We are a university space group that flies one small research satellite a year as a secondary passenger.
We need the complete craft on its launch adapter, for a 550 km sun-synchronous orbit.

1. Quantity: one a year.
2. Launcher: it bolts to a flat face by 24 M6 screws on a 470 mm circle. The launcher gives three separate 28 V, 10 A firing circuits. Its crew need a round-ended opening of at least 60 x 90 mm to join its plug after mounting.
3. Room: 1,250 mm across and 1,250 mm above that face. Beyond a 300 mm radius, parts may hang 50 mm below it.
4. Mass: 57.3 kg with the adapter, as delivered (item 10).
5. Launch: 6,400 N along the craft's axis (12 g) and 3,200 N across it (6 g). The first sideways vibration must lie above 50 Hz.
6. Release: at least 0.4 m/s. No single failed firing device may hold the craft.
7. Science: a magnetometer working at least 13 m from the craft, in place within 20 minutes; a camera kept facing Earth, without propellant; two particle counters.
8. Radio: beacons on 145.825, 435.025 and 2,401 MHz and 10.47 GHz; commands on 145.975 and 436.2 MHz.
9. Power: a 12 V supply from sunlight, with at least 60 Wh stored.
10. Delivery: one side open and one electronics unit uncovered, so that our staff can work on it. We close it later. It must be safe to lift and handle in that state.
11. Safety: battery and sunlight power stay cut off from transmitters and drives until release, and our staff can also cut them off on the ground.
12. Price: £300,000, without the launch.

The maker should be an ordinary small spacecraft firm, with machining, sheet work, welding, bonding and electronics in house, and suppliers for castings, mouldings, composites, printed parts, springs, gears, spinning, plating and bought units.

The designer's answer:

**A body that works with one side off**

Item 10 decides the structure. If the outer faces carry the launch load, taking one off turns a closed box into an open channel, which is weak in twist. So I put the load into a closed core, 216 mm square, on the centreline, and let the outer faces carry little more than the solar cells. The core walls are 8 mm 6061 plate, pocketed to a 1.5 mm skin. At the worst pocket a wall keeps 208 x 8 - 156 x 6.5 = 650 mm², or about 575 after the screw holes. With its fourth face on, the craft above the adapter is an estimated 57.5 kg, so 12 g and 6 g come to 6,770 and 3,385 N, 6% over the forces you give, and I work with those. The 6,770 N over four walls gives 2.9 MPa. The 3,385 N, acting at mid-body 322 mm above the lowest pocket, gives 3,385 x 322 / 208 = 5,240 N in a wall, or 9.1 MPa. Some 12 MPa is low for this alloy, so the skin is as thin as I care to mill it. The foot is stressed most, where two 5 mm dowels hold each wall: (6,770 / 4 + 3,385 x 336 / 208) / 2 = 3,580 N on 5 x 8 mm, or 90 MPa, a third of yield.

Folded webs run from the core's corners to four corner posts. Honeycomb plates, 420 mm square and 20 mm thick, close the ends. Four M10 eyes screw into the posts through the top plate, so lifting doesn't depend on the solar faces.

The electronics could go in one card cage, but then everything is reached from one end and the heat has a long way out. I hang sixteen boxes of 186 x 250 x 40 mm on the core instead, two deep and two high on each side. Ten M4 studs hold each stack and press it to the wall. An inner box costs the removal of one outer box, and no structure.

**From a 470 mm circle to a 216 mm core**

A straight cylinder from the launcher would meet the floor near its rim, about 100 mm outside the core, and bend the plate. A cone brings the load in under the core walls. It narrows from 423 to 240 mm in 5052 sheet. Machined from solid it would be mostly chips, so it is spun from 4 mm sheet and seated in a milled base ring with epoxy shim. The 50 Hz limit sets that wall: my estimate is 53 Hz, within 50 to 55, so I can't thin it. A 10 mm ring backs the cone's top flange out to its knee, where it would otherwise flex. A 72 x 102 mm hatch gives access to the plug.

For release, four separate bolts would each have to part. I use two V-grooved clamp halves on a 230 mm flange with 15 degree ramps, which leaves only two joints. At each, a pyrotechnic bolt is screwed into a pyrotechnic nut, and either one frees the joint. Two launcher circuits fire the bolts and the third fires the nuts, with two 5 A devices on each. The sideways load, when it points toward either half, puts 3,385 x 400 / (π x 111²) = 35 N/mm on the flange. Even without friction, the flange's two ramps together pull about 2 x 35 x 111 x tan 15° = 2.1 kN at a joint, and the 12 g pull adds 0.6 kN. The M6 bolt's preload and rated strength must exceed the sum, and have to be settled before the drawings are released. Springs throw each half 28 mm outward, and the craft is free after 11.

A central spring then pushes with about 300 N, falling to 70 N over 40 mm. That is 7.4 J, and with 57.5 kg in flight it gives √(2 x 7.4 / 57.5) = 0.51 m/s.

**Thirteen metres out of a short box**

The magnetometer's distance also solves the pointing. A mass on a long boom lines up with gravity, and two coils on the solar faces turn and damp the craft against Earth's field. Reaction wheels would point better, but a set with its electronics would take a large share of £300,000, so the price rules them out.

A telescopic boom in the half metre left above the battery would need some 26 sections. I choose a beryllium-copper tape, 50.8 x 0.05 mm, that lies flat on a drum and curls into a 12.7 mm tube as it leaves. A length of 15.4 m fills the 56 mm drum to only about 65 mm. It runs out 15 m.

A rubber-tyred capstan of 14 mm feeds it. The 12 V gear motor gives 0.25 N m at 20 rpm. Through two gear meshes at 92% each, that is 0.25 x 0.92² / 0.007 = 30 N, less about 2 N of coil drag, at 14.7 mm/s. The load in orbit is almost nothing; the need is friction in forming the tape, which has to be measured. The backing roller hangs in a yoke whose 44 N spring has three times its leverage, so 130 N grips the tape, about 65 N on each small bearing. The drum's gear is acetal, which keeps its size in damp air, and sits on a one-way slip clutch that keeps the coil tight when winding back.

At launch the 2.6 kg tip pulls with 2.6 x 12 x 9.81 = 306 N. The tape mustn't carry that. A tapered pin draws the tip's stem into a conical seat with 900 N, and a pin puller releases it.

**Antennas under the floor**

The long rods reach 460 mm from their plate. Level, they would make the craft about 1,310 mm across; straight down, they would hang some 200 mm below the launcher's face. At 38 degrees they stay inside both limits. Four long and four short rods serve the two lower bands, each set through a hybrid. A wire antenna serves 2,401 MHz. A horn serves 10.47 GHz; its 20 mm throat passes everything above 8.8 GHz. The two microwave sources and the 435 MHz amplifier are bought as sealed units, since aligning our own would cost more than they do.

**Power and leads**

Ten 6 Ah nickel-cadmium cells store 10 x 1.2 x 6 = 72 Wh. They stand in a ring round the camera, low in the core. Each solar face has fifteen strings of 1.8 W, or 27 W in full sun. The bus runs through an arming plug and both separation switches in series; a second plug arms the pin puller.

Leads from low in the core come out through one bush, most of them to a terminal block on the outside of a wall. From there trunks run to a junction in each bay, and looms climb the gap beside the boxes. Every box has its plug on the same side.

**Making one**

At one a year no die or pattern pays for itself. Frames, boxes and the wide base ring are milled, smaller rings turned, rails sawn from angle, sheet parts laser-cut and folded. The sixteen boxes share one milling job, with small changes for three beacons and the high-voltage unit.

The adapter is built first, on the bench. On the craft, the floor, battery and camera come before the walls, which locate on dowels. Webs, posts, antennas and boxes follow. The boom unit, built under the core's head, is lowered in last with the top plate. The solar faces close three sides. The fourth face is built like the third, which has no coil. It travels in its own crate with its 16 screws, its lead to the bay's junction and the missing module cover, and must go on before flight. For service a solar face comes off by its screws, and the pin puller and boom plug are reached through holes in the core.

**Check against the brief**

- One a year: met; no piece that we make needs a die or mould, and the cone needs only a spinning former.
- Launcher face, firing circuits, opening: met; the opening is 72 x 102 mm, but the circuits are used to their full 10 A, so the devices' current has to be confirmed.
- Room: met; about 1,125 mm across, 1,136 mm high, rods 30 mm below the face.
- Mass: missed. I estimate 65.4 kg, 14% over. The adapter is 9.6 kg of it, the price of its stiffness. Can your launcher carry that, and 67.1 kg once the fourth face is on? If not, 8.1 kg must come off, mainly from the boxes and the core, and both have to be worked out again.
- Launch loads: to be tested. The core stresses worked out stay within a third of yield, but the clamp bolts' preload and strength are still to be settled. The test uses 6,770 N along the craft and 3,385 N across it, for the estimated 57.5 kg with the fourth face on; both are set anew once the craft is weighed, but never below your figures.
- 50 Hz: to be tested; 53 Hz estimated, with hardly any margin if the spun wall thins; if it does, the sheet must be thicker.
- Release: 0.51 m/s worked out, to be tested; each joint has two ways to part.
- Magnetometer: 15 m in 17 minutes at rated speed, to be tested. The boom can be wound back only on the ground.
- Earth pointing: to be tested. Gravity holds the craft either way up, so the coils must set it right before the boom runs out; whether they can has to be worked out.
- Particle counters: met; two on the deck.
- Radio: all six frequencies are provided, to be tested. A beacon deafens the receiver in its own band, so the two lower beacons hold each other off and one receiver always hears.
- Power: storage met, 72 Wh; whether sunlight covers the 12 V loads over an orbit isn't shown, and needs a power budget.
- Orbit: temperatures in sun and shadow are still to be worked out.
- Open side, handling: not met without a raised stand and a shorting plug on the launcher's socket. Each eye lifts only 65.4 x 9.81 / 4 = 160 N, but a proof lift must show that the frame holds without the fourth face, and the long rods' tips hang 30 mm below the mounting face. On a floor the craft would rest on them and could tip, so we must deliver it bolted to a stand that holds the rods clear and stays steady with one side open.
- Safety cut-offs: met by the series circuit.
- Price: not costed, which must be done before release; the sawn, folded and repeated parts and the lack of wheels serve it.

**Not yet in the model that follows**

- The stand: holds up release. Its height, the spread of its feet and its strength have to be worked out.
- The mass: holds up release until your launcher accepts 67.1 kg, or the weight is off.
- The shorting plug: holds up release. It must keep the bolts and nuts from firing in handling.
- The fourth face, its lead and the missing module cover: to be added, as repeats of drawn parts.

design.py (build123d, millimetres) builds the pieces and their assembly, and ends with product, the parts list, where each made piece names the folder of its shop programs. Its other words: bodies: what moves as one, the first standing still; joins: how the copies of a body hold; joints: a tree, each at 0 in the pose drawn; after: joints that move first; holds_by: the pair that keeps a setting, or hand, or load; stops: copies that meet at the end of a range; couples: gears, screws, belts and cables; followers: pushed along until they touch; springs: their two ends; cables: drawn only; order: each copy with the way it comes from, and how far; show: about six seconds of the product at work; stands: false if it is held, hung or bolted down; mounted: what a wall, door or bench holds; comes_out: pulls right out; bends: pressed aside as the other moves; part_of: the larger machine; yearly: how many are made in a year; spec: the ratings, loads, sizes and flows of such a product; drives: what moves each axis; tools: tool points with their payload. Part 1 of 5:

FILE: design.py
"""Research microsatellite on its launch adapter, with one solar face and one module cover off."""
from math import acos, atan2, cos, degrees, hypot, pi, radians, sin, sqrt, tan
from typing import NamedTuple

from build123d import *


X, Y, Z = Vector(1, 0, 0), Vector(0, 1, 0), Vector(0, 0, 1)
UP = (Align.CENTER, Align.CENTER, Align.MIN)
DOWN = (Align.CENTER, Align.CENTER, Align.MAX)
EDGE = 0.4  # lead-in on turned edges
PITCH = {2: 0.4, 2.5: 0.45, 3: 0.5, 4: 0.7, 5: 0.8, 6: 1, 8: 1.25, 10: 1.5, 12: 1.75}
CLEAR = {2: 2.4, 3: 3.4, 4: 4.5, 5: 5.5, 6: 6.6, 10: 11, 12: 12.5}
GRIP = 0.02  # holes that hold a dowel pin are reamed so much under its size


def polar(r, angle, z=0):
    return Vector(r * cos(radians(angle)), r * sin(radians(angle)), z)


def circle_of(r, count, start=0, z=0):
    return [polar(r, start + 360 * k / count, z) for k in range(count)]


def grid(xs, ys, z=0):
    return [Vector(x, y, z) for x in xs for y in ys]


def both(*values):
    return [s * v for v in values for s in (-1, 1)]


def four_ways(points):
    return [p.rotate(Axis.Z, 90 * k) for k in range(4) for p in points]


def lifted(points, z):
    return [Vector(p.X, p.Y, z) for p in points]


class Holes(NamedTuple):
    """Like holes: their mouths, the way in, and what is cut."""
    at: list
    along: Vector
    d: float
    depth: float
    through: bool = True
    tap: float = 0
    pitch: float = 0
    thread: float = 0
    sink: float = 0
    ream: bool = False
    point: bool = False


def tapped(at, along, m, thread, through=False, pitch=0):
    pitch = pitch or PITCH[m]
    return Holes(at, along, round(round((m - pitch) * 20) / 20, 2), thread if through else thread + 2 * pitch, through, m, pitch, thread)


def sunk(at, along, m, depth):
    return Holes(at, along, CLEAR[m], depth, sink=2.24 * m + 0.1)  # seat for an ISO 10642 head


def reamed(at, along, d, depth, through=True):
    return Holes(at, along, d, depth, through, ream=True, point=not through)


# ---- Body -------------------------------------------------------------------------------------------------------
PLATE, PLATE_T, SKIN_T, STRIP_T = 420, 20, 1, 1
MOUNT_Z = 30  # the launcher's face; the long rods reach this far under it
BODY_Z, BODY_H = MOUNT_Z + 276, 724
FLOOR, TOP = BODY_Z + PLATE_T, BODY_Z + BODY_H
CEILING, MID = TOP - PLATE_T, BODY_Z + BODY_H / 2
INNER_H = CEILING - FLOOR
FRAME, POST_W, RAIL_H, LEG_T = 212, 26, 30, 6  # FRAME: from the axis to the frame's outer faces
OPENING = FRAME - POST_W
RAIL_L = 2 * OPENING - 0.8
RAIL_BOLT, RAIL_BOLT_X, CORNER = 198, (-162, 0, 162), 196
REBATE_R = 6.5
INSERT_D, CORNER_INSERT_D, INSERT_H = 14, 20, PLATE_T - 2 * SKIN_T
BUSH_D, BUSH_BORE, BUSH_L = 8, 5, 23
SHEET_HOLE, SHEET_BUSH_BORE = 5, 3.3  # where a lead passes sheet metal
EYE_D, EYE_WIRE, EYE_TURNS = 60, 7.5, (20, 140, 175, -40)

# ---- Solar faces ------------------------------------------------------------------------------------------------
PANEL_T, PANEL_SKIN, COMB_PITCH = 8, 0.5, 9
SUB_W, SUB_H, SUB_T, SUB_PITCH = 410, 205, 0.5, 217.5
STRING_W, STRING_PITCH, ROWS, ROW_PITCH, ROW_GAP, ROW_CELLS, CELL_JOINT, CELL_T = 72, 77, 8, 23, 1.8, 8, 2.4, 0.4
STRINGS = [Vector(-167 + k * STRING_PITCH, -2) for k in range(5)]
STRING_LEADS = [STRINGS[0] + Vector(STRING_PITCH / 2, -80), STRINGS[-1] - Vector(STRING_PITCH / 2, -80)]
PANEL_BOLT, SUB_BOLT_Y, END_BOLT_X = 199, 42, both(50, 150)
SUB_Y = (-SUB_PITCH, 0, SUB_PITCH)
MARGIN_BOLTS = grid([PANEL_BOLT], [y + v for y in SUB_Y for v in both(SUB_BOLT_Y)])
GAP_BOLTS = grid([-PANEL_BOLT], both(SUB_PITCH / 2))  # hold the far edge, between the sub-panels
END_BOLTS = grid(END_BOLT_X, both((INNER_H - RAIL_H) / 2))
SOLAR_BAYS, COIL_BAYS = (1, 2, 3), (1, 2)  # bay 0 looks to -y and is open
PANEL_PLUG, COIL_W, COIL_T, COIL_GAP = Vector(150, SUB_PITCH / 2, 0), 8, 5, 2  # the coil lies on the panel, clear of the frame
PANEL_INSERT_D, PANEL_BUSH_D, PANEL_BUSH_WALL, PANEL_BUSH_L = 9, 3, 0.7, 10

# ---- Core and modules -------------------------------------------------------------------------------------------
CORE, WALL_T, WALL_SKIN, BULKHEAD_T = 108, 8, 1.5, 12
CORE_IN = CORE - WALL_T
SEAM_Y, BASE_BOLT_X, HEAD_BOLT_X, ACCESS_D = both(64, 192, 320), both(15, 45, 75), both(50), 22
HEAD_HALF, HEAD_LEAD, WALL_LEAD = CORE_IN - 0.1, 2, 1.5  # the two chamfers gather the head from 3.5 mm aside
# Two dowels stand in each edge of the base. The wall takes one in a hole, which bears the launch shear, and the other in a slot, and so stands clear of the floor.
WALL_DOWEL_X, WALL_DOWEL, DOWEL_HOLE, DOWEL_SLOT, WALL_LIFT = both(60), (5, 16), 5.05, 7, 0.2
WALL_POCKETS = [(78, y0, y1) for y0, y1 in ((-322, -252), (-236, -128), (-122, -14), (35, 143), (149, 257))] + [(-16, 273, 322)]
POCKET_X, POCKET_R = -78, 8.5
SERVICE_BAY, BUS, BUS_AT, BUS_BOLT = 2, (136, 20, 14), Vector(0, -266), 62  # the bus block and the fuses lie outside the core, under that bay's modules
FUSE, FUSES, FUSE_BOLT = (8, 24, 12), grid((20, -15, -50), [-298]), Vector(9, 0)  # the battery's, then one for each charger
TRUNK_AT, TRUNK_HOLE, TRUNK_BORE, TRUNK_FLANGE = Vector(74, -297), 28, 22, (32, 2)  # their leads come out of the core here
BOX_W, BOX_H, BOX_D, BOX_WALL, COVER_T, TIERS = 186, 250, 40, 2, 1, (-125, 146)
STUDS = grid(both(87), both(40, 119)) + grid([0], both(119))
STUD_L, STUD_IN, BOSS = 100, 7, 12
BOARD_W, BOARD_H, BOARD_T, BOARD_SEAT, BOARD_BOLTS = 160, 224, 1.6, 26, grid(both(74), both(82))
BOX_R, BOX_FLOOR, PAD_T, PAD_Y = 5.5, 1.5, 6, (-70, 40)
JACK_Y, JACK_D, JACK_L, VENT_Y = -62, 9, 14, 62
HIGH_JACK_Y = (JACK_Y, JACK_Y + 10)  # one for each Geiger tube
SOURCE, SOURCE_FOOT, SOURCE_AT, SOURCE_BOLTS = (56, 36, 14), (76, 36, 3.5), Vector(10, JACK_Y), grid(both(33), both(13))  # a beacon's sealed unit, in line with the jack
SOURCE_PAD, SOURCE_PLUG, DRIVE_COAX = (80, 40, 8), Vector(-50, JACK_Y), Vector(34, -24)  # the pad in the box's floor takes its heat
BOARD_HEADER, BOARD_COAX, HEADER_H = Vector(62, 0), Vector(62, JACK_Y), 8.5  # both are wired from under the board
HEAT_BLOCK, HEAT_AT, HEAT_PAD_T = (80, 12, 23), Vector(-5, 20), 2  # under the regulators; the pad is squeezed by a quarter
DSUB_Z, DSUB_BOLT, DSUB_W, DSUB_H, DSUB_FLANGE, DSUB_SHELL = 17, 23.5, 41, 11, (12.6, 53), (8.2, 38.8)  # 25-way D-type, shell size B
DSUB_R, DSUB_REAR, DSUB_PLUG = 2.5, 8, 17  # the socket stands so far into the box, the plug with its potted wires so far out of it
DSUB_RECESS, DSUB_LOCK_H, DSUB_EAR, WINDOW_R = (56, 14), 4.5, 3, 3.5  # two screw locks stand in a recess, flush with the box
LOOM_ASIDE = 4  # the loom leaves the plug beside its screw
JUNCTION, JUNCTION_SIZE, JUNCTION_BOLT, JUNCTION_D = Vector(42, 316, 0), (30, 24, 52), 22, 20
WEB_T, WEB_R, WEB_ANGLE, WEB_ROOT, WEB_H, WEB_LIP_H, WEB_FLANGE, WEB_LIP, WEB_CUT = 1.5, 1.5, 52, 113, 668, 608, 17, 16.5, 30
WEB_L = (FRAME - LEG_T - CORE - WEB_T) / sin(radians(WEB_ANGLE))
WEB_TIP = WEB_ROOT + WEB_L * cos(radians(WEB_ANGLE))
WEB_BOLT_Y = (-290, -140, 0, 140, 290)
FOOT_OUTLINE, FOOT_W = [(36, 3), (76, 3), (112, 14), (112, 36), (36, 72)], 22
FOOT_RIVETS, FOOT_BOLT = [Vector(52, 46), Vector(88, 28)], (56, 14)
STIFFENER, STIFFENER_L, STIFFENER_S, STIFFENER_RIVETS = 15, 520, 100, both(48, 144, 240)
WEIGHT, WEIGHT_AT, WEIGHT_BOLT = (20, 95, 8), Vector(70, -96), 37.5
UNIT_L, UNIT_W, UNIT_H, UNIT_Y, UNIT_WALL, UNIT_END, UNIT_TOP = 174, 62, 64, -154, 2.5, 7, 6
UNIT_BOARD, UNIT_BOARD_BOLTS, UNIT_SEAT, UNIT_LEAD = (154, 52), grid(both(71), (0, 20)), 34, Vector(50, 0, 48)
UNIT_PLUG, UNIT_PLUG_BACK = Vector(-9, 0), Vector(23, 0, 4)  # keyed and latched, it lies on top of the board and points along it
UNIT_PLUG_PEGS = grid([5.8], both(3.85))  # of a ten-way Micro-Fit 3.0 header
TERMINALS = grid([23 * k for k in range(-3, 4)], [-21], UNIT_H)
STRAP_W, STRAP_T, STRAP_X = 15, 1, -30
BRACKET_T, BRACKET_W, BRACKET_H, BRACKET_FOOT, BRACKET_FOOT_W, BRACKET_BOLT = 3, 82, 68, 24, 56, (17, 17)
TIE_RODS, TIE_L = grid(both(35), (24, 62)), 196
UNIT_BOLTS = [Vector(-17, 46), Vector(17, 46), Vector(0, 30)]
NAV, NAV_AT, NAV_BOLTS = (152, 30, 69), Vector(-80, -169), grid(both(50), [-2])

# ---- Adapter and separation joint -------------------------------------------------------------------------------
FLANGE_R, FLANGE_T, BASE_R, BASE_OUT, BASE_H = 247, 6, 212, 224, 38
LAUNCHER_BOLTS = circle_of(235, 24)  # launcher face: 24 x M6 on PCD 470
LEDGE_R, BASE_LEAD = 208.5, 1  # the skirt's rim stands on a ledge
CONE_T, KNEE_R = 4, 8  # the cone's wall and top knee set how stiffly the craft stands
CONE_R, CONE_TOP_R, CONE_HOLE_R = 211.5, 120, 85  # the spun skirt has 0.5 a side in the ring, which epoxy shim fills
CONE_TOP, KNEE_Z, SKIRT_Z = MOUNT_Z + 208, MOUNT_Z + 41, MOUNT_Z + 18
CONE_SLOPE = atan2(CONE_R - CONE_TOP_R, CONE_TOP - KNEE_Z)
SKIRT_BOLT_H, SKIRT_BOLT_TURNS = 27, range(0, 360, 15)
HATCH, HATCH_TURN, HATCH_Z = (102, 72), -80, MOUNT_Z + 121
DOUBLER, DOUBLER_TURN, DOUBLER_Z, DOUBLER_RIVETS = (14, 134, 1.5), -60, MOUNT_Z + 112, [19.5 * k for k in range(-3, 4)]
LEAD_HOLES = [(59, CONE_TOP - 20), (-121, CONE_TOP - 20), (-121, CONE_TOP - 36)]
SEP_Z, RING_R, LIP_R, LIP_T, RAMP = BODY_Z - 38, 108, 115, 3, 15  # 230 mm clamp-band flange, 15 degree ramps
ADAPTER_IN, ADAPTER_WEB, SHELF_R, RING_IN = 94, 6, 134, 100
PILOT_R, PILOT_LAND, PILOT_TIP, PILOT_H = RING_IN - 0.25, 3, 95, 12  # the taper gathers the craft from 5 mm aside
CLOCK_AT, CLOCK_PIN, CLOCK_OUT = polar(104, 45, SEP_Z), (4, 16), 7  # the craft seats one way round only
RING_FLANGE_R, RING_FLANGE_T = 76, 9
SHELF_Z = CONE_TOP + ADAPTER_WEB
CONE_BOLTS, RING_BOLTS, DOWELS = circle_of(102, 24, 7.5), circle_of(92, 12, 15), circle_of(88, 2, 90)
BACKING_IN, BACKING_OUT, BACKING_T = 92, 112.5, 10  # holds the cone's top flange flat out to its knee
CLAMP_IN, CLAMP_GROOVE, CLAMP_OUT, CLAMP_TOP, CLAMP_GAP, CLAMP_R = 110, 116.5, 124, 9, 6, 5.5
CLAMP_LOW = SHELF_Z + 0.2 - SEP_Z
JAW_END, JAW_RELIEF = 46.5, 117  # the upper jaw ends at 65 degrees, so the craft is free after 11 mm of travel
LUG_X, LUG_Y, BAND_BOLT_Y, BOSS_X, BOSS_W = 22, 142, 134, 140, 60
NUT_SPIGOT, NUT_COLLAR, NUT_BODY, NUT_CLIP = (10, 19), (14, 6), (20, 30), (8, 1, 16)  # a separation nut turns in its lug, where a clip keeps it
GUIDE_Y, GUIDE_Z, GUIDE_L, GUIDE_SEAT, GUIDE_HEAD = both(18), SEP_Z - 13, 130, 179, 10  # two guides to each half
GUIDE_SPOT, GUIDE_BUSH_D, GUIDE_BORE, GUIDE_BUSH_ENDS, GUIDE_COLLAR = 105, 8, 6.2, (-13, 35), (13, 2)
BUFFER_D, BUFFER_L, WASHER_T = 12, 12, 1.6  # each buffer takes its spring's 3.6 J by crushing 6 mm, and gives none back
SPRING_CUP_D, SPRING_CUP_M, SPRING_CUP_IN, SPRING_CUP_BORE, SPRING_CUP_END = 21, 18, 16, 13.5, 10
CLAMP_TRAVEL = round(sqrt(ADAPTER_IN**2 - (GUIDE_Y[1] + BUFFER_D / 2) ** 2) - (GUIDE_SEAT - GUIDE_L + WASHER_T + BUFFER_L), 2)
SPRING_SEAT = GUIDE_SPOT + GUIDE_COLLAR[1]
CLAMP_SPRING = dict(wire=2, outer=12.8, active_coils=28, free_length=114, fitted_length=GUIDE_SEAT - SPRING_SEAT)  # 195 N shut, 63 N open
HOUSING_R, HOUSING_IN, HOUSING_FLANGE, HOUSING_T, HOUSING_Z = 28, 23, 52, 4, CONE_TOP - 130
HOUSING_GUIDE, HOUSING_NECK, HOUSING_FLOOR, HOUSING_BOLTS = 56, 15, 6, circle_of(44, 4, 45)
UMBILICAL, UMBILICAL_NOSE, UMBILICAL_H, FIRING_Z = polar(72, -55), 22, 20, SEP_Z - 15  # its nose points down into the cone, over the hatch
STEM_D, CUP_R, CUP_IN, CUP_H, CUP_DEPTH, STROKE = 20, 36, 30, 20, 14, 40
PLUNGER_Z = HOUSING_Z - STROKE
PUSH_SPRING = dict(wire=4.5, outer=40, active_coils=16, free_length=174, fitted_length=BODY_Z - CUP_H - HOUSING_Z - HOUSING_GUIDE)  # 300 N to 70 N

# ---- Camera and battery, low in the core
LENS_D, CAMERA_D, CAMERA_H, CAMERA_BOLTS, SWITCHES = 40, 52, 84, circle_of(32, 4, 45), circle_of(46, 2, 90)
BASE_TOP = FLOOR + BULKHEAD_T
CELL_D, CELL_H, CELL_TURNS, CELL_R, TAG = 33, 91, range(18, 360, 36), 74, 6  # IEC KR35/92, size F
HOLDER_R, HOLDER_IN, HOLDER_T, HOLDER_SEAT, HOLDER_WINDOW = 95, 54, 12, 4, 18
CELL_PAD_T, CELL_PAD_ROOM = 5, 3.5  # foam, squeezed by 30%
CELL_TOP = BASE_TOP + HOLDER_SEAT + CELL_H
HOLDER_TOP = CELL_TOP + CELL_PAD_ROOM + HOLDER_SEAT
BATTERY_SENSOR, SENSOR_AT, SENSOR_BOLT = (8, 10, 6), Vector(-86, 0), Vector(9, 0)  # on the lower holder
PILLAR_D, PILLAR_WALL, PILLAR_L = 10, 2.3, HOLDER_TOP - BASE_TOP - 2 * HOLDER_T
BATTERY_BOLTS = [polar(85, a) for a in (36, 144, 216, 324)]

# ---- Boom deployer, its heights taken from the core head's underside
HEAD_Z, HEAD_BOLTS = CEILING - BULKHEAD_T, circle_of(88, 8, 22.5)
TAPE_W, TAPE_T, BOOM_D, BOOM_L = 50.8, 0.05, 12.7, 15000
DRUM_R, COIL_R, DRUM_FLANGE_R, DRUM_IN, DRUM_FLANGE_T, DRUM_Y = 28, 32.3, 36, 25.8, 2.5, -436
DRUM_X = COIL_R - BOOM_D / 2
DRUM_AT = Vector(DRUM_X, DRUM_Y)
MODULE, GEAR_TEETH, PINION_TEETH, BACKLASH, GEAR_W, GEAR_OUT, HUB_L = 1, 86, 22, 0.1, 6, 40, 9
GEAR_HUB, PINION_HUB, GEAR_CENTRES = 28, 17, MODULE * (GEAR_TEETH + PINION_TEETH) / 2
CLUTCH_D, CLUTCH_HUB, CLUTCH_COLLAR, CLUTCH_FLOAT, CLUTCH_SEAT = 18, 12, (20, 7), 0.1, 17.92
TYRE_R, TYRE_SQUEEZE, CAPSTAN_R, BACK_R, NIP_L, JOURNAL_D = 7, 0.5, 4, 4.25, 52, 4  # the nip presses with 130 N, and grips with 90
CAPSTAN_TURN, MOTOR_TURN = degrees(acos((TYRE_SQUEEZE - TYRE_R - COIL_R) / GEAR_CENTRES)), 240  # both pinions mesh with the drum's gear
CAPSTAN_AT, MOTOR_AT = (DRUM_AT + polar(GEAR_CENTRES, turn) for turn in (CAPSTAN_TURN, MOTOR_TURN))
BACKING_AT = Vector(TAPE_T + BACK_R - BOOM_D / 2, CAPSTAN_AT.Y)
# Height, and radius across the tape: it curls evenly over 325 mm, which stretches its edges by 0.7%, against 0.9% at yield.
TAPE_CURL = [(DRUM_Y, 9000), (CAPSTAN_AT.Y + 5, 9000), (-360, 70), (-302, 26), (-212, 12.7), (-135, 8.5), (-68, BOOM_D / 2)]
TUBE_Z = HEAD_Z + TAPE_CURL[-1][0]
SIDE_IN, SIDE_T, SIDE_X, SIDE_LOW, SIDE_BOLT_X = 31, 6, (-30, 76), -496, (-18, 64)
SIDE_WINDOW_X, SIDE_WINDOWS = (18, 56), ((-120, -23), (-255, -150), (-372, -285))
BEARING_D, BEARING_W, BEARING_SEAT = 16, 5, 15.99  # 688 bearing, pressed in
NIP_BEARING_D, NIP_BEARING_W, NIP_BEARING_SEAT = 9, 4, 8.99  # 684 bearing, pressed in
SHAFT_D, SHAFT_ENDS, DRUM_PIN = 8, (-56, 64), 3  # from the encoder's end to the gear's
MOTOR_D, MOTOR_L, MOTOR_SHAFT, MOTOR_PILOT, MOTOR_BOLT, FLAT_DEPTH = 19, 56, 4, 9, 7, 0.5
ROLLER_L, AXLE_D, FORM_R, FORM_END, FORM_L, GUIDE_R, GUIDE_WAIST = 61, 4, 8, 4.3, 42, 9, 4
FORMING_AT = Vector(2.3, TAPE_CURL[2][0])
GUIDES_AT = grid(both(BOOM_D / 2 + GUIDE_WAIST + 0.05), [-52])
DIE_AT, DIE, DIE_D, DIE_MOUTH = Vector(1.2, -73), (24, 10), 15.5, 20  # closes the tape into a tube
KEEPER_BAR, KEEPER_TURNS, KEEPER_BOLT = Vector(42, -32), (0, 90), 8  # two leaves hold the coil down and brake it
KEEPER_W, KEEPER_T, KEEPER_R, KEEPER_ROOT, KEEPER_L, KEEPER_BEND, KEEPER_FREE = 30, 0.3, 1.5, 14, 39, 8, 14  # each 10 N on the full coil, 4 N on the empty
BAR, BAR_X = 12, (68, -22)  # tie bars brace both long edges of the side plates
BARS_AT = [*grid(BAR_X, (-135, -200, -270)), Vector(BAR_X[0], DIE_AT.Y), Vector(BAR_X[1], -320)]
# The backing roller hangs in a yoke, whose spring of 44 N has three times its leverage. A tyre 0.4 off its size changes the nip's force by 13%.
YOKE_PIVOT, YOKE_TOP, YOKE_T, YOKE_W, YOKE_BRIDGE, YOKE_HOLE = Vector(3, -380), -367, 3, 61, (46, 70), 8.4
YOKE_ARM = [(YOKE_BRIDGE[1], 2 * YOKE_T), (YOKE_BRIDGE[0], 2 * YOKE_T), (40, 8), (-2, 8), (-9, 26), (-9, 38.5), (5, 38.5), (14, 18), (YOKE_BRIDGE[1], 18)]  # depths under its top
NIP_SPRING = dict(wire=1.6, outer=14, active_coils=7, free_length=31, fitted_length=22)
NIP_POST_AT, NIP_POST_THREAD, NIP_POST_SHANK, NIP_POST_GUIDE, NIP_POST_HEAD = DRUM_AT + Vector(-KEEPER_BAR.Y, KEEPER_BAR.X + BAR / 2), (4, 9), 6, 10.4, (16, 6)
YOKE_LIFT = 4  # lifted against the post's shoulder, it lets the tape be threaded
NIP_OPEN = round(degrees(atan2(YOKE_LIFT, NIP_POST_AT.X + NIP_POST_GUIDE / 2 - YOKE_PIVOT.X)), 1)
ENCODER_BOLT, ENCODER_HUB, DRUM_FLOAT, TAPE_BOLT = 19, 14, 0.15, 15
END_SWITCH, END_SWITCH_BOLT, END_SWITCH_REACH = (10, 20, 6.4), 4.75, 13.7  # subminiature pattern; it trips at a reach of 14.5 from its holes
END_SWITCH_AT = Vector(-BOOM_D / 2 - END_SWITCH_REACH, -350)  # above the nip, where the tape's line doesn't change as the drum empties
SWITCH_POST_L, SWITCH_POST_BOLT, SWITCH_SETTING = SIDE_IN - END_SWITCH[2] / 2, 6, 3
STOW_SWITCH = Vector(0, -55)  # the seated tip presses it
SEAT_Z, SEAT_R, SEAT_BODY_R, SEAT_BOLTS, SEAT_STEP = HEAD_Z - 35, 18, 29, circle_of(23.5, 4, 45), HEAD_Z - 28
SEAT_MOUTH, SEAT_CONE = 16, 30  # the stem's collar sits in this cone
# The puller is screwed in until its pin's taper has drawn the stem into the cone with 900 N, three times the launch load.
LOCK_Z, LOCK_D, LOCK_STROKE, LOCK_IN, LOCK_FULL, LOCK_TAPER, LOCK_HOLE = HEAD_Z - 14, 7, 6, 8, 12.5, 10, 7.2
PULLER_X, PULLER_M, PULLER_NOSE, PULLER_L = SEAT_BODY_R + 2, 12, 17, 42
CANISTER_AT, CANISTER_R, CANISTER_IN, CANISTER_H, CANISTER_FLOOR, CANISTER_BOLTS = Vector(-60, 0), 29, 22, 54, 2, circle_of(25.5, 3, 60)
STAND_OFF, LID_T, EYELET_BORE = 35, 3, 2.5  # the canister hangs under the head, with the snag switch on its lid
LID_Z = HEAD_Z - STAND_OFF - LID_T
BOBBIN_Z, BOBBIN_CORE, BOBBIN_R, BOBBIN_L, BOBBIN_CONE, BOBBIN_RIM = LID_Z - CANISTER_H + CANISTER_FLOOR, 10, 20, 26, 6, 3
TIP_LEAD, CANISTER_LEAD, TIP_COIL_R = CANISTER_AT, Vector(-12, 0), 19.5  # each layer of the lead is tacked, and peels off over the bobbin's rim
# The switch's lever holds the lead 6 mm aside. It pays out with 0.05 N; 0.1 N draws the lever over and stops the motor, and the boom at full length bears 0.23.
SNAG_SWITCH, SNAG_AT, SNAG_BOLTS, SNAG_EYE = (20, 10, 6.4), Vector(-2, 15), grid(both(4.75), [0]), Vector(6, 0, 12)
HEAD_SOCKET_AT, HEAD_SOCKET, HEAD_SOCKET_BOLTS, HEAD_PLUG = Vector(0, 87), (32, 18, 24), grid(both(12), [0]), (14, 8, 18, 26)  # faces a wall's access hole

# ---- Top fittings and tip mass ----------------------------------------------------------------------------------
DECK, DECK_T = 330, 3
DECK_TOP = TOP + DECK_T
TIP_R, TIP_Z, TIP_TOP = 75, DECK_TOP + 1, TOP + 136
TIP_BASE_T, TIP_WALL, TIP_LID, TIP_BOLTS, TIP_RECESS = 10, 7.5, 4, circle_of(70.5, 6, 30), 3
TIP_STEM_D, TIP_SOCKET, TIP_PIN_Z, PLUG_L, STEM_FOOT, STEM_LEAD = 24, 34, HEAD_Z - 2, 22, SEAT_STEP + 0.5, 2.5
BALLAST_R, BALLAST_IN, BALLAST_H, BALLAST_BOLTS, FLUXGATE, FLUXGATE_BOLTS = 66, 52, 8, circle_of(59, 3), (50, 60, 36), circle_of(22, 2, 90)
SQUARE_POST, SQUARE_POST_H, SQUARE_POST_AT = 30, 103, Vector(-146, 0)
ROUND_POST, ROUND_POST_AT = [(27, 0), (27, 59), (20, 77), (20, 103)], Vector(150, 0)
SUN_D, SUN_H, FITTING_BOLTS, LEAD_D = 20, 22, circle_of(10.5, 2, 45), 6
PEDESTAL_AT, PEDESTAL_R, PEDESTAL_TOP_R, PEDESTAL_H = Vector(0, -148), 16, 12, 39
COUNTER_D, COUNTER_ENDS = 20, (-92, 38)
GEIGER_D, GEIGER_L, SPIGOT_D, SPIGOT_L = 15, 60, 10, 6
ARMING_PLUGS, ARMING_THREAD = grid([124], (74, 100)), 18

# ---- Wing and antennas ------------------------------------------------------------------------------------------
WING_T, WING_R, WING_TOP, WING_DROP, WING_TIP, WING_WAIST, WING_SETBACK = 2, 2, BODY_Z - 15, 18, (350, 60), (104, 199), 12
WING_Z = WING_TOP - WING_T
WING_HOLE_R, SPACER_D, SPACERS = 119, 12, grid(both(190), both(60)) + grid([0], both(175))
WING_HOLES, WING_SLOTS = grid(both(92), both(189)), grid(both(200), both(128))
WING_TAB_X, WING_TAB_DROP = (47, 93), 38  # under the front flange
DISC_X, DISC_R, DISC_T, DISC_Z, DISC_BOLT = 323, 91, 2, WING_TOP - 37, 21
DISC_POST_R, DISC_FLANGE_R, DISC_FLANGE_T = 11, 26, 6
MAST_D, MAST_L, MAST_TIP, STUD_M6 = 10, 108, (6, 13), 10
INSULATOR, TAG_T, TAG_L, TAG_W = (16, 20), 0.8, 7, 3
MAST_TOP = -INSULATOR[1] - TAG_T
LOOP_D, LOOP_R, LOOP_IN, LOOP_BEND, LOOP_Z, HOOP_Z, HOOP = 2, 23, 1.5, 3, (34, 93), 72, (1, 3)  # depths under the disc
HORN_R, HORN_NECK, HORN_THROAT, HORN_L, HORN_FLARE, HORN_WALL, HORN_BACK = 20, 13, 10, 62, 32, 1.5, 4  # the throat cuts off at 8.8 GHz
PROBE_AT, PROBE_L = Vector(-HORN_NECK, 0, -HORN_BACK - 13), 7  # a quarter of the guide's wave from the back
ROD_D, ROD_WALL, SOCKET_D, SOCKET_L, SOCKET_SEAT, SOCKET_BOLT, CAP_L = 12.7, 1.2, 22, 34, 11, 5.5, 15
FEED_S, FEED_AT = 40, (9, 19)  # a rod's lead ends at a jack beside its socket, whose pin is wired to the rod
FEED_JACK, FEED_JACK_HOLE, FEED_JACK_H, FEED_PIN = 5, 5.2, 11, 9  # its body earths the braid to the sheet
ROD_SEAM, ROD_SEAM_W, ROD_SEAM_DEPTH = 133, 1, 0.3  # round the long rods
VHF = dict(root=195, slope=38, length=447, turns=(-48.5, 41.5, 131.5, 221.5))
UHF = dict(root=164, slope=47.5, length=194, turns=(-71.5, 71.5, 108.5, 251.5))
HYBRID_X, HYBRID, HYBRID_BOLT, COAX_HOLE = 168, (36, 56, 11), 20, Vector(180, 84)

# ---- Where things lie -------------------------------------------------------------------------------------------
BAYS = [Rot(0, 0, 90 * k) for k in range(4)]
HALVES = [Rot(0, 0, 0), Rot(0, 0, 180)]


def place(point, z_dir=Z, x_dir=None):
    return Location(Plane(origin=point, z_dir=z_dir, x_dir=x_dir))


def face(bay, out):
    """A side of the body, `out` from the axis: x to the right, y up from mid-height, z outward."""
    return BAYS[bay] * place((0, -out, MID), -Y, X)


def deployer(out):
    """Across the deployer: x as the product's, y up from the core head, z toward the gears."""
    return place((0, -out, HEAD_Z), -Y, X)


def on_cone(turn, z):
    """On the cone's outside: y up the slope, z outward."""
    point = Vector(CONE_R - (z - KNEE_Z) * tan(CONE_SLOPE), 0, z)
    return Rot(0, 0, turn) * place(point, (cos(CONE_SLOPE), 0, sin(CONE_SLOPE)), Y)


def rod_place(rod, turn):
    slope = radians(rod["slope"])
    return Rot(0, 0, turn) * place((rod["root"], 0, WING_Z), (cos(slope), 0, -sin(slope)), (sin(slope), 0, cos(slope)))


def spot(location, *point):
    return (location * Pos(*point)).position


def way(location, direction=Z):
    return spot(location, direction) - location.position


WEB_X = polar(1, -WEB_ANGLE)
WEB_PLACE = place((WEB_ROOT, -CORE - WEB_T / 2, MID), WEB_X.cross(Z), WEB_X)
FOOT_PLACE = WEB_PLACE * Pos(0, -INNER_H / 2, WEB_T / 2)
BRACKET_PLACES = [Pos(0, UNIT_Y, FLOOR) * half * place((UNIT_L / 2, 0, 0), X, Y) for half in HALVES]
BOX_PLACES = [face(k, CORE + layer * BOX_D) * Pos(0, y) for k in range(4) for layer in (0, 1) for y in TIERS]
STACKS = [(k, y) for k in range(4) for y in TIERS]
OPEN_STACK = (0, TIERS[1])
# Module by module, bay by bay: inner lower, inner upper, outer lower, outer upper.
MODULES = ["Power", "Driver", "Computer", "Logic", "Radio", "Receiver", "X band", "Counter",
           "Power", "Logic", "Picture", "Logic", "UHF", "Driver", "S band", "UHF receiver"]
RADIOS = [k for k, kind in enumerate(MODULES) if kind in ("Radio", "Receiver", "UHF", "UHF receiver", "S band", "X band")]
COAXED, COUNTER = [*RADIOS, MODULES.index("Picture")], MODULES.index("Counter")
SOURCES = {MODULES.index(kind): f"{kind} {part}" for kind, part in (("X band", "source"), ("UHF", "amplifier"), ("S band", "source"))}
BOXES = ["Beacon box" if k in SOURCES else "Counter box" if k == COUNTER else "Module box" for k in range(len(MODULES))]
SERVICE = face(SERVICE_BAY, CORE)

RAIL_BOLTS = four_ways(grid(RAIL_BOLT_X, [-RAIL_BOLT]))
CORNERS = four_ways([Vector(CORNER, -CORNER)])
FOOT_BOLTS = lifted([spot(bay * FOOT_PLACE, FOOT_BOLT[0], 0, FOOT_BOLT[1]) for bay in BAYS], 0)
BRACKET_BOLTS = lifted([spot(p, x, 0, BRACKET_BOLT[1]) for p in BRACKET_PLACES for x in both(BRACKET_BOLT[0])], 0)
NAV_TOP_BOLTS = [NAV_AT + p for p in NAV_BOLTS]
PEDESTALS = [spot(half, PEDESTAL_AT) for half in HALVES]
FITTINGS = [SQUARE_POST_AT, ROUND_POST_AT, *PEDESTALS]

# The sandwich plates: potted inserts by kind, and open holes.
INSERTS = {"M4": (INSERT_D, CLEAR[4]), "M6": (INSERT_D, CLEAR[6]), "M10": (CORNER_INSERT_D, CLEAR[10]), "tapped": (INSERT_D, CLEAR[4]),
           "plug": (CORNER_INSERT_D, CLEAR[12])}
FLOOR_INSERTS = {"M4": RAIL_BOLTS, "M6": RING_BOLTS + DOWELS, "M10": CORNERS, "tapped": SPACERS + FOOT_BOLTS + BRACKET_BOLTS, "plug": []}
FLOOR_HOLES = [([Vector()], LENS_D + 4), (SWITCHES, 14), ([COAX_HOLE, -COAX_HOLE], BUSH_D)]
TOP_INSERTS = {"M4": RAIL_BOLTS + NAV_TOP_BOLTS, "M6": HEAD_BOLTS, "M10": CORNERS, "tapped": [], "plug": ARMING_PLUGS}
TOP_HOLES = [([Vector()], 2 * SEAT_R + 1), ([TIP_LEAD, *FITTINGS], BUSH_D), ([STOW_SWITCH], 14)]

# ---- Drilled holes, in each piece's own frame -------------------------------------------------------------------
BASE_RING_HOLES = [Holes(lifted(LAUNCHER_BOLTS, FLANGE_T), -Z, CLEAR[6], FLANGE_T)]
BASE_RING_SIDE_HOLES = [tapped([polar(BASE_R, a, SKIRT_BOLT_H)], polar(1, a), 5, 7.5) for a in SKIRT_BOLT_TURNS]
CONE_HOLES = [
    *[Holes([polar(CONE_R, a, MOUNT_Z + SKIRT_BOLT_H)], -polar(1, a), CLEAR[5], CONE_T) for a in SKIRT_BOLT_TURNS],
    Holes(lifted(CONE_BOLTS, CONE_TOP), -Z, CLEAR[5], CONE_T),
    Holes([spot(on_cone(DOUBLER_TURN, DOUBLER_Z), 0, y) for y in DOUBLER_RIVETS], -way(on_cone(DOUBLER_TURN, DOUBLER_Z)), 3.1, CONE_T),
    *[Holes([on_cone(*hole).position], -way(on_cone(*hole)), SHEET_HOLE, CONE_T) for hole in LEAD_HOLES]]
BACKING_RING_HOLES = [Holes(CONE_BOLTS, Z, CLEAR[5], BACKING_T)]
FIRING_PLACES = [half * place((0, RING_R, FIRING_Z), -Y) for half in HALVES]  # the firing leads leave between the clamp's halves
ADAPTER_RING_HOLES = [
    tapped(lifted(CONE_BOLTS, CONE_TOP), Z, 5, 8), tapped(lifted(HOUSING_BOLTS, CONE_TOP), Z, 4, ADAPTER_WEB, True),
    tapped(lifted([UMBILICAL], CONE_TOP), Z, 12, ADAPTER_WEB, True, 1), reamed([CLOCK_AT], -Z, CLOCK_PIN[0] - GRIP, CLOCK_PIN[1] - CLOCK_OUT + 1, False),
    *[Holes([p.position], way(p), BUSH_D, RING_R - ADAPTER_IN) for p in FIRING_PLACES]]
GUIDE_HOLES = {  # a spot face and a bush's seat
    s: [Holes(grid([s * RING_R], GUIDE_Y, GUIDE_Z), -s * X, SPRING_CUP_BORE, RING_R - GUIDE_SPOT, False),
        reamed(grid([s * GUIDE_SPOT], GUIDE_Y, GUIDE_Z), -s * X, GUIDE_BUSH_D - GRIP, 1 - GUIDE_BUSH_ENDS[0])] for s in (1, -1)}
CLAMP_HOLES = [
    Holes(grid([BOSS_X], GUIDE_Y, GUIDE_Z - SEP_Z), -X, SPRING_CUP_BORE + 0.5, BOSS_X - SPRING_SEAT),
    tapped(grid([BOSS_X], GUIDE_Y, GUIDE_Z - SEP_Z), -X, SPRING_CUP_M, SPRING_CUP_IN + 1, pitch=1),
    tapped([Vector(CLAMP_GAP, BAND_BOLT_Y, 0)], X, 10, LUG_X - CLAMP_GAP, True, 1),
    Holes([Vector(CLAMP_GAP, -BAND_BOLT_Y, 0)], X, NUT_SPIGOT[0] + 0.2, LUG_X - CLAMP_GAP)]
SPRING_CUP_TOP = GUIDE_SEAT + SPRING_CUP_END - BOSS_X
SPRING_CUP_HOLES = [tapped([Z * SPRING_CUP_TOP], -Z, 5, SPRING_CUP_END, True),
                    Holes([Vector(SPRING_CUP_D / 2, 0, 7)], -X, 4, (SPRING_CUP_D - SPRING_CUP_BORE) / 2)]  # for a hook spanner
HOUSING_HOLES = [Holes(lifted(HOUSING_BOLTS, SHELF_Z + HOUSING_T), -Z, CLEAR[4], HOUSING_T)]
PLUNGER_HOLES = [tapped([Vector(0, 0, PLUNGER_Z)], Z, 6, 13)]
SEP_RING_HOLES = [Holes(lifted(RING_BOLTS, BODY_Z), -Z, CLEAR[6], RING_FLANGE_T), reamed(lifted(DOWELS, BODY_Z), -Z, 6 - GRIP, RING_FLANGE_T),
                  Holes([CLOCK_AT], Z, CLOCK_PIN[0] + 0.5, CLOCK_OUT + 1, False, sink=6.5, point=True)]
POST_Y = sorted([p.Y for p in MARGIN_BOLTS + GAP_BOLTS])
POST_HOLES = [  # the post's outer corner is its origin
    *[tapped([Vector(CORNER - FRAME, FRAME - CORNER, s * INNER_H / 2)], -s * Z, 10, 19) for s in (1, -1)],
    tapped([Vector(PANEL_BOLT - FRAME, 0, y) for y in POST_Y], Y, 4, LEG_T, True),
    tapped([Vector(0, FRAME - PANEL_BOLT, y) for y in POST_Y], -X, 4, LEG_T, True),
    tapped([Vector(PANEL_BOLT - FRAME, 0, y) for y in WEB_BOLT_Y], Y, 3, LEG_T, True)]
RAIL_HOLES = [tapped(grid(RAIL_BOLT_X, [FRAME - RAIL_BOLT]), Z, 4, LEG_T, True), tapped(grid(END_BOLT_X, [0], RAIL_H / 2), Y, 4, LEG_T, True)]
SEAM_BOLTS = grid([CORE - WALL_T / 2], sorted(SEAM_Y))
LOWER_SEAM, UPPER_SEAM = SEAM_BOLTS[:-2], SEAM_BOLTS[-2:]  # the upper screws go in after the head, which so sizes the core's mouth
WALL_FOOT_BOLTS, WALL_HEAD_BOLTS = grid(BASE_BOLT_X, [(BULKHEAD_T - INNER_H) / 2]), grid(HEAD_BOLT_X, [(INNER_H - BULKHEAD_T) / 2])
WALL_DOWELS = grid(WALL_DOWEL_X, [WALL_FOOT_BOLTS[0].Y], -WALL_T)
JUNCTION_BOLTS = [JUNCTION + X * x for x in both(JUNCTION_BOLT)]
WALL_HOLES = [
    tapped([Vector(p.X, p.Y + y, -WALL_T) for y in TIERS for p in STUDS] + lifted(JUNCTION_BOLTS, -WALL_T), Z, 4, WALL_T, True),
    Holes(lifted(SEAM_BOLTS + WALL_FOOT_BOLTS + WALL_HEAD_BOLTS, -WALL_T), Z, CLEAR[4], WALL_T), Holes(lifted([JUNCTION], -WALL_T), Z, JUNCTION_D, WALL_T),
    Holes([Vector(0, LOCK_Z - MID, -WALL_T)], Z, ACCESS_D, WALL_T)]  # the pin puller and the deployer's plug are reached through the last
WALL_DOWEL_HOLES = [reamed(WALL_DOWELS[:1], Z, DOWEL_HOLE, WALL_T)._replace(sink=DOWEL_HOLE + 2 * EDGE)]
PLAIN_WALL_HOLES = [Holes([Vector(UNIT_LEAD.X, FLOOR + UNIT_LEAD.Z - MID, -WALL_T)], Z, BUSH_D, WALL_T)]
BUS_BOLTS, FUSE_BOLTS = [BUS_AT + X * x for x in both(BUS_BOLT)], [p + FUSE_BOLT for p in FUSES]
SERVICE_WALL_HOLES = [tapped(lifted(BUS_BOLTS, -WALL_T), Z, 4, WALL_T, True), tapped(lifted(FUSE_BOLTS, -WALL_T), Z, 3, WALL_T, True)]
WALL_EDGE_HOLES = [tapped(grid([-CORE_IN], SEAM_Y, -WALL_T / 2), X, 4, 8)]
BASE_EDGE_HOLES, HEAD_EDGE_HOLES = (
    [tapped([spot(bay, x, -half, BULKHEAD_T / 2) for x in xs], way(bay, Y), 4, 9.5) for bay in BAYS] for xs, half in ((BASE_BOLT_X, CORE_IN), (HEAD_BOLT_X, HEAD_HALF)))
CORE_BASE_HOLES = [
    tapped(lifted(RING_BOLTS, BULKHEAD_T), -Z, 6, BULKHEAD_T, True), tapped(lifted(BATTERY_BOLTS, BULKHEAD_T), -Z, 5, BULKHEAD_T, True),
    tapped(lifted(CAMERA_BOLTS, BULKHEAD_T), -Z, 4, BULKHEAD_T, True), tapped(lifted(SWITCHES, BULKHEAD_T), -Z, 12, BULKHEAD_T, True, 1),
    Holes(lifted(DOWELS, BULKHEAD_T), -Z, 6.1, BULKHEAD_T), *BASE_EDGE_HOLES]
BASE_DOWEL_HOLES = [reamed([spot(bay, x, -CORE_IN, BULKHEAD_T / 2) for x in WALL_DOWEL_X], way(bay, Y), WALL_DOWEL[0] - GRIP, WALL_DOWEL[1] - WALL_T + 1, False)._replace(point=False)
                    for bay in BAYS]
SIDE_BOLTS = grid(SIDE_BOLT_X, both(SIDE_IN + SIDE_T / 2))
HEAD_SUNK = SIDE_BOLTS + [CANISTER_AT + p for p in CANISTER_BOLTS] + [HEAD_SOCKET_AT + p for p in HEAD_SOCKET_BOLTS]
CORE_HEAD_HOLES = [
    tapped(lifted(HEAD_BOLTS, BULKHEAD_T), -Z, 6, BULKHEAD_T, True), tapped(lifted(SEAT_BOLTS, BULKHEAD_T), -Z, 4, BULKHEAD_T, True),
    sunk(lifted(HEAD_SUNK, BULKHEAD_T), -Z, 3, BULKHEAD_T), Holes(lifted([TIP_LEAD], BULKHEAD_T), -Z, BUSH_D, BULKHEAD_T),
    tapped(lifted([STOW_SWITCH], BULKHEAD_T), -Z, 12, BULKHEAD_T, True, 1), *HEAD_EDGE_HOLES]
BOX_HOLES = [Holes(lifted(STUDS, BOX_D), -Z, CLEAR[4], BOX_D), tapped(lifted(BOARD_BOLTS, BOARD_SEAT), -Z, 3, 8)]
BOX_SIDE_HOLES = [Holes(grid([BOX_W / 2 - DSUB_LOCK_H], both(DSUB_BOLT), DSUB_Z), -X, CLEAR[3], PAD_T - DSUB_LOCK_H), Holes([Vector(BOX_W / 2, VENT_Y, DSUB_Z)], -X, 2, BOX_WALL)]
JACK_HOLES, HIGH_JACK_HOLES = ([tapped(grid([BOX_W / 2], ys, DSUB_Z), -X, 6, PAD_T, True, 0.75)] for ys in ([JACK_Y], HIGH_JACK_Y))
SOURCE_PAD_HOLES = [tapped([SOURCE_AT + p + Z * SOURCE_PAD[2] for p in SOURCE_BOLTS], -Z, 3, 5.5)]
STIFFENER_HOLES = [Holes(grid([STIFFENER * 0.6], STIFFENER_RIVETS), Z, 3.1, WEB_T)]
WEIGHT_HOLES = [tapped(grid([0], both(WEIGHT_BOLT)), Z, 4, WEIGHT[2], True)]
UNIT_HOLES = [tapped(lifted(UNIT_BOARD_BOLTS, UNIT_SEAT), Z, 3, 8), tapped(lifted(TERMINALS, UNIT_H - UNIT_TOP), Z, 6, UNIT_TOP, True, 0.75)]

UNIT_SIDE_HOLES = [*[tapped([Vector(s * UNIT_L / 2, p.X, p.Y) for p in UNIT_BOLTS[2:]], -s * X, 4, UNIT_END, True) for s in (1, -1)],
                   *[tapped([Vector(s * UNIT_L / 2, p.X, p.Y) for p in UNIT_BOLTS[:2]], -s * X, 4, 8.5) for s in (1, -1)],
                   Holes([UNIT_LEAD + Y * UNIT_W / 2], -Y, BUSH_D, UNIT_WALL)]
HOLDER_HOLES = [Holes(lifted(BATTERY_BOLTS, HOLDER_T), -Z, CLEAR[5], HOLDER_T), tapped(lifted([SENSOR_AT + SENSOR_BOLT], HOLDER_T), -Z, 3, HOLDER_T, True)]
AXLES = [FORMING_AT, *GUIDES_AT, YOKE_PIVOT]
KEEPER_BARS = [Pos(DRUM_AT) * Rot(0, 0, turn) * Pos(KEEPER_BAR) for turn in KEEPER_TURNS]
BAR_BOLTS = [*BARS_AT, DIE_AT, *[p.position for p in KEEPER_BARS]]
MOTOR_BOLTS, ENCODER_BOLTS = [MOTOR_AT + X * x for x in both(MOTOR_BOLT)], [DRUM_AT + X * x for x in both(ENCODER_BOLT)]
SIDE_HOLES = {  # 1: the gear side, -1: the encoder side; the inner face is z = 0
    side: [Holes(BAR_BOLTS, side * Z, CLEAR[4], SIDE_T), Holes([DRUM_AT], side * Z, 13, SIDE_T), Holes([CAPSTAN_AT], side * Z, 7.5, SIDE_T), *more] for side, more in (
        (1, [reamed(AXLES, Z, AXLE_D - GRIP, SIDE_T), Holes(MOTOR_BOLTS, Z, CLEAR[2], SIDE_T), reamed([MOTOR_AT], Z, MOTOR_PILOT, SIDE_T)]),
        (-1, [Holes(AXLES, -Z, AXLE_D + 0.1, SIDE_T), tapped(ENCODER_BOLTS, -Z, 3, SIDE_T, True)]))}
SWITCH_POST_BOLTS = [END_SWITCH_AT + Y * y for y in both(SWITCH_POST_BOLT)]
SIDE_EDGE_HOLES = {side: [tapped(grid(SIDE_BOLT_X, [0], side * SIDE_T / 2), -Y, 3, 9.5)] for side in (1, -1)}
BAR_END_HOLES = [tapped([Z * s * SIDE_IN], -s * Z, 4, 8) for s in (1, -1)]
BAR_HOLES = [*BAR_END_HOLES, tapped([Vector(-BAR / 2, 0, z) for z in both(KEEPER_BOLT)], X, 3, 8), tapped([X * BAR / 2], -X, NIP_POST_THREAD[0], BAR, True)]
YOKE_HOLES = [holes([Vector(p.X, s * YOKE_W / 2, YOKE_TOP - p.Y)], -s * Y, d, YOKE_T)
              for holes, p, d in ((Holes, YOKE_PIVOT, AXLE_D + 0.1), (reamed, BACKING_AT, NIP_BEARING_SEAT)) for s in (1, -1)]
NIP_POST_SEAT = YOKE_TOP + NIP_SPRING["fitted_length"] - NIP_POST_AT.Y
NIP_POST_HOLES = [Holes([Vector(NIP_POST_HEAD[0] / 2, 0, NIP_POST_SEAT + NIP_POST_HEAD[1] / 2)], -X, 3, NIP_POST_HEAD[0])]  # for a tommy bar
KEEPER_BOLTS = grid([BAR / 2 - KEEPER_ROOT], both(KEEPER_BOLT))
SWITCH_POST_HOLES = [tapped(grid([0], both(SWITCH_POST_BOLT)), Z, 3, 6), tapped(grid([0], both(END_SWITCH_BOLT), SWITCH_POST_L), -Z, 2, 5.5)]
DIE_HOLES = [*BAR_END_HOLES, Holes([Y * -DIE[1] / 2], Y, DIE_D, DIE[1], sink=DIE_MOUTH)]
GEAR_END, SET_SCREW_Z = GEAR_OUT + GEAR_W + HUB_L, GEAR_W + HUB_L / 2
CLUTCH_PIN_Z = GEAR_END + 4
TAPE_BOLTS, TAPE_DIMPLE = [Vector(DRUM_R, 0, z) for z in both(TAPE_BOLT)], 0.3  # the tape's root is dimpled under two sunk screws
DRUM_HOLES = [reamed([Y * DRUM_R], -Y, DRUM_PIN, 2 * DRUM_R), tapped(TAPE_BOLTS, -X, 3, 8)._replace(sink=2.24 * 3 + 2 * TAPE_DIMPLE)]
SHAFT_HOLES = [reamed([Vector(0, SHAFT_D / 2, z) for z in (0, CLUTCH_PIN_Z)], -Y, DRUM_PIN - GRIP, SHAFT_D)]
CLUTCH_HOLES = [reamed([Vector(0, CLUTCH_COLLAR[0] / 2, CLUTCH_PIN_Z)], -Y, DRUM_PIN, CLUTCH_COLLAR[0])]
PINION_HOLES = [tapped([Vector(PINION_HUB / 2, 0, SET_SCREW_Z)], -X, 2.5, (PINION_HUB - MOTOR_SHAFT) / 2, True)]
SEAT_HOLES = [Holes(lifted(SEAT_BOLTS, SEAT_Z), Z, CLEAR[4], HEAD_Z - SEAT_Z),
              tapped([Vector(SEAT_BODY_R, 0, LOCK_Z)], -X, PULLER_M, SEAT_BODY_R - TIP_STEM_D / 2 + 1.7, True, 1)]
CANISTER_HOLES = [tapped(CANISTER_BOLTS, -Z, 3, 9.5), Holes(lifted([CANISTER_LEAD], -CANISTER_H), Z, SHEET_HOLE, CANISTER_FLOOR), Holes([Z * -CANISTER_H], Z, CLEAR[4], CANISTER_FLOOR)]
LID_HOLES = [Holes(CANISTER_BOLTS, Z, CLEAR[3], LID_T), tapped([SNAG_AT + p for p in SNAG_BOLTS], Z, 2, LID_T, True)]
BOBBIN_HOLES = [tapped([Vector()], Z, 4, 10)]
LOCK_PLACE = Pos(LOCK_FULL, 0, LOCK_Z - LOCK_D / 2) * Rot(0, LOCK_TAPER, 0)  # the floor of the stem's hole slopes as the pin's taper
TIP_STEM_HOLES = [tapped([Z * (TIP_Z + TIP_RECESS)], -Z, 6, 15), reamed([Vector(0, TIP_STEM_D / 2, TIP_PIN_Z)], -Y, 3 - GRIP, TIP_STEM_D),
                  Holes([spot(LOCK_PLACE, -1.2, 0, LOCK_HOLE / 2)], way(LOCK_PLACE, -X), LOCK_HOLE, 7)]  # the lock pin also keeps the tip from turning
PLUG_HOLES = [reamed([Vector(0, BOOM_D / 2 - TAPE_T, TIP_PIN_Z)], -Y, 3, BOOM_D - 2 * TAPE_T)]
TIP_BASE_HOLES = [sunk([Z * TIP_BASE_T], -Z, 6, TIP_BASE_T), sunk(TIP_BOLTS, Z, 3, TIP_BASE_T), sunk(FLUXGATE_BOLTS, Z, 4, TIP_BASE_T),
                  tapped(BALLAST_BOLTS, Z, 4, TIP_BASE_T, True), Holes([TIP_LEAD], Z, BUSH_D, TIP_BASE_T)]
TIP_CAN_HOLES = [tapped(TIP_BOLTS, Z, 3, 7.5)]
BALLAST_HOLES = [Holes(BALLAST_BOLTS, Z, CLEAR[4], BALLAST_H), Holes([TIP_LEAD], Z, BUSH_D + 0.5, BALLAST_H)]
FITTING_HOLES = [tapped(FITTING_BOLTS, Z, 3, 8.5)]
SQUARE_POST_HOLES = [Holes([Z * SQUARE_POST_H], -Z, SUN_D, SUN_H, False), Holes([Vector()], Z, 8, SQUARE_POST_H - SUN_H), *FITTING_HOLES]
COUNTER_HOLES = [Holes([X * -COUNTER_D / 2], X, SPIGOT_D, COUNTER_D / 2 + 3, False)]
DECK_BOLTS = [at + p for at in FITTINGS for p in FITTING_BOLTS]
DECK_HOLES = [sunk(DECK_BOLTS, Z, 3, DECK_T)]
DISC_POST_H = WING_Z - DISC_Z - DISC_T
DISC_POST_HOLES = [tapped([Vector()], Z, 6, 12), tapped(grid([0], both(DISC_BOLT), DISC_POST_H), -Z, 4, DISC_FLANGE_T, True)]
MAST_HOLES = [Holes([polar(MAST_D / 2, a, -z) for z in LOOP_Z], -polar(1, a), 2.1, MAST_D) for a in (0, 90)]
HORN_HOLES = [tapped([PROBE_AT], X, 6, HORN_NECK - HORN_THROAT + 0.5, True, 0.75)]
ROD_HOLES = [Holes([Vector(0, ROD_D / 2, FEED_S - SOCKET_SEAT)], -Y, 3.2, ROD_D)]
FEED_HOLE = Vector(DISC_X - HORN_NECK - JACK_L + 4, 0)  # over the elbow of the horn's probe


def socket_holes(rod):
    slope = radians(rod["slope"])
    down = Vector(-cos(slope), 0, sin(slope))
    return [Holes([Z * SOCKET_L], -Z, ROD_D + 0.1, SOCKET_L - SOCKET_SEAT, False), tapped([Y * y for y in both(SOCKET_BOLT)], down, 3, 7)]


def over_sockets(*points):
    return [polar(rod["root"] + s, a) + polar(y, a + 90) for rod in (VHF, UHF) for a in rod["turns"] for s, y in points]


SOCKET_BOLTS, FEEDS = over_sockets(*[(0, y) for y in both(SOCKET_BOLT)]), over_sockets(FEED_AT)
DISC_BOLTS, HYBRID_BOLTS = grid(both(DISC_X), both(DISC_BOLT)), grid(both(HYBRID_X), both(HYBRID_BOLT))


# ---- Features that many pieces share ----------------------------------------------------------------------------
def drill(groups):
    """Cuts the holes from the part being built; threads are plain, at their major diameter."""
    for h in groups:
        over = 0.3 * h.d
        with Locations([Plane(origin=p, z_dir=h.along) for p in h.at]):
            with Locations((0, 0, -over)):
                Cylinder(h.d / 2, over + h.depth + over * h.through, align=UP, mode=Mode.SUBTRACT)
                if h.tap:
                    Cylinder(h.tap / 2, over + h.thread + over * h.through, align=UP, mode=Mode.SUBTRACT)
            if h.sink:
                Cone(h.sink / 2, h.d / 2, (h.sink - h.d) / 2, align=UP, mode=Mode.SUBTRACT)
            if h.point:
                with Locations((0, 0, h.depth)):
                    Cone(h.d / 2, 0, 0.3 * h.d, align=UP, mode=Mode.SUBTRACT)


def half_section(points, edge=EDGE):
    """A turned piece's section from (radius, z) corners, its square outside corners chamfered."""
    corners = [Vector(p) for p in points]
    turn = sum(a.cross(b).Z for a, b in zip(corners, corners[1:] + corners[:1]))
    outline = []
    for a, b, c in zip(corners[-1:] + corners, corners, corners[1:] + corners[:1]):
        u, v = (b - a).normalized(), (c - b).normalized()
        room = min((b - a).length, (c - b).length) > 2.4 * edge
        outline += [b - u * edge, b + v * edge] if edge and room and b.X > 0 and u.cross(v).Z * turn / abs(turn) > 0.9 else [b]
    with BuildSketch(Plane.XZ) as section:
        with BuildLine():
            Polyline(outline, close=True)
        make_face()
    return section.sketch


def turned(points, holes=(), edge=EDGE):
    with BuildPart() as part:
        revolve(half_section(points, edge), Axis.Z)
        drill(holes)
    return part.part


def sleeve(outer, inner, length, edge=0):
    return turned([(inner / 2, 0), (outer / 2, 0), (outer / 2, length), (inner / 2, length)], edge=edge)


def punch(patterns):
    """Round holes in the sketch being built, as (centres, diameter)."""
    for centres, d in patterns:
        if centres:
            with Locations(lifted(centres, 0)):
                Circle(d / 2, mode=Mode.SUBTRACT)


def flat(width, height, thickness, patterns=(), corner=0):
    with BuildPart() as part:
        with BuildSketch():
            RectangleRounded(width, height, corner) if corner else Rectangle(width, height)
            punch(patterns)
        extrude(amount=thickness)
    return part.part


def folded(plane, middle_line, thickness, radius):
    """The section of a bent sheet."""
    with BuildSketch(plane) as section:
        with BuildLine():
            FilletPolyline(middle_line, radius=radius + thickness / 2)
        trace(line_width=thickness)
    return section.sketch


def ramp(r):
    """Thickness of a separation flange at that radius."""
    return LIP_T + (LIP_R - r) * tan(radians(RAMP))


# ---- Adapter ----------------------------------------------------------------------------------------------------
def make_base_ring():
    # Milled, since the lathe swings only 300
    ledge = SKIRT_Z - MOUNT_Z
    return turned([(LEDGE_R, 0), (FLANGE_R, 0), (FLANGE_R, FLANGE_T), (BASE_OUT, FLANGE_T), (BASE_OUT, BASE_H), (BASE_R + BASE_LEAD, BASE_H),
                   (BASE_R, BASE_H - BASE_LEAD), (BASE_R, ledge), (LEDGE_R, ledge)], BASE_RING_HOLES + BASE_RING_SIDE_HOLES, edge=0)


def cone_line(inset):
    """The shell's section, `inset` under its outside, from the top hole to the skirt's rim."""
    return [(CONE_HOLE_R, CONE_TOP - inset), (CONE_TOP_R - inset * tan(pi / 4 - CONE_SLOPE / 2), CONE_TOP - inset),
            (CONE_R - inset, KNEE_Z - inset * tan(CONE_SLOPE / 2)), (CONE_R - inset, SKIRT_Z)]


def make_cone_shell():
    with BuildPart() as part:
        revolve(folded(Plane.XZ, cone_line(CONE_T / 2), CONE_T, KNEE_R), Axis.Z)
        with BuildSketch(Plane(on_cone(HATCH_TURN, HATCH_Z))):
            SlotOverall(*HATCH, rotation=90)
        extrude(amount=15, both=True, mode=Mode.SUBTRACT)
        drill(CONE_HOLES)
    return part.part
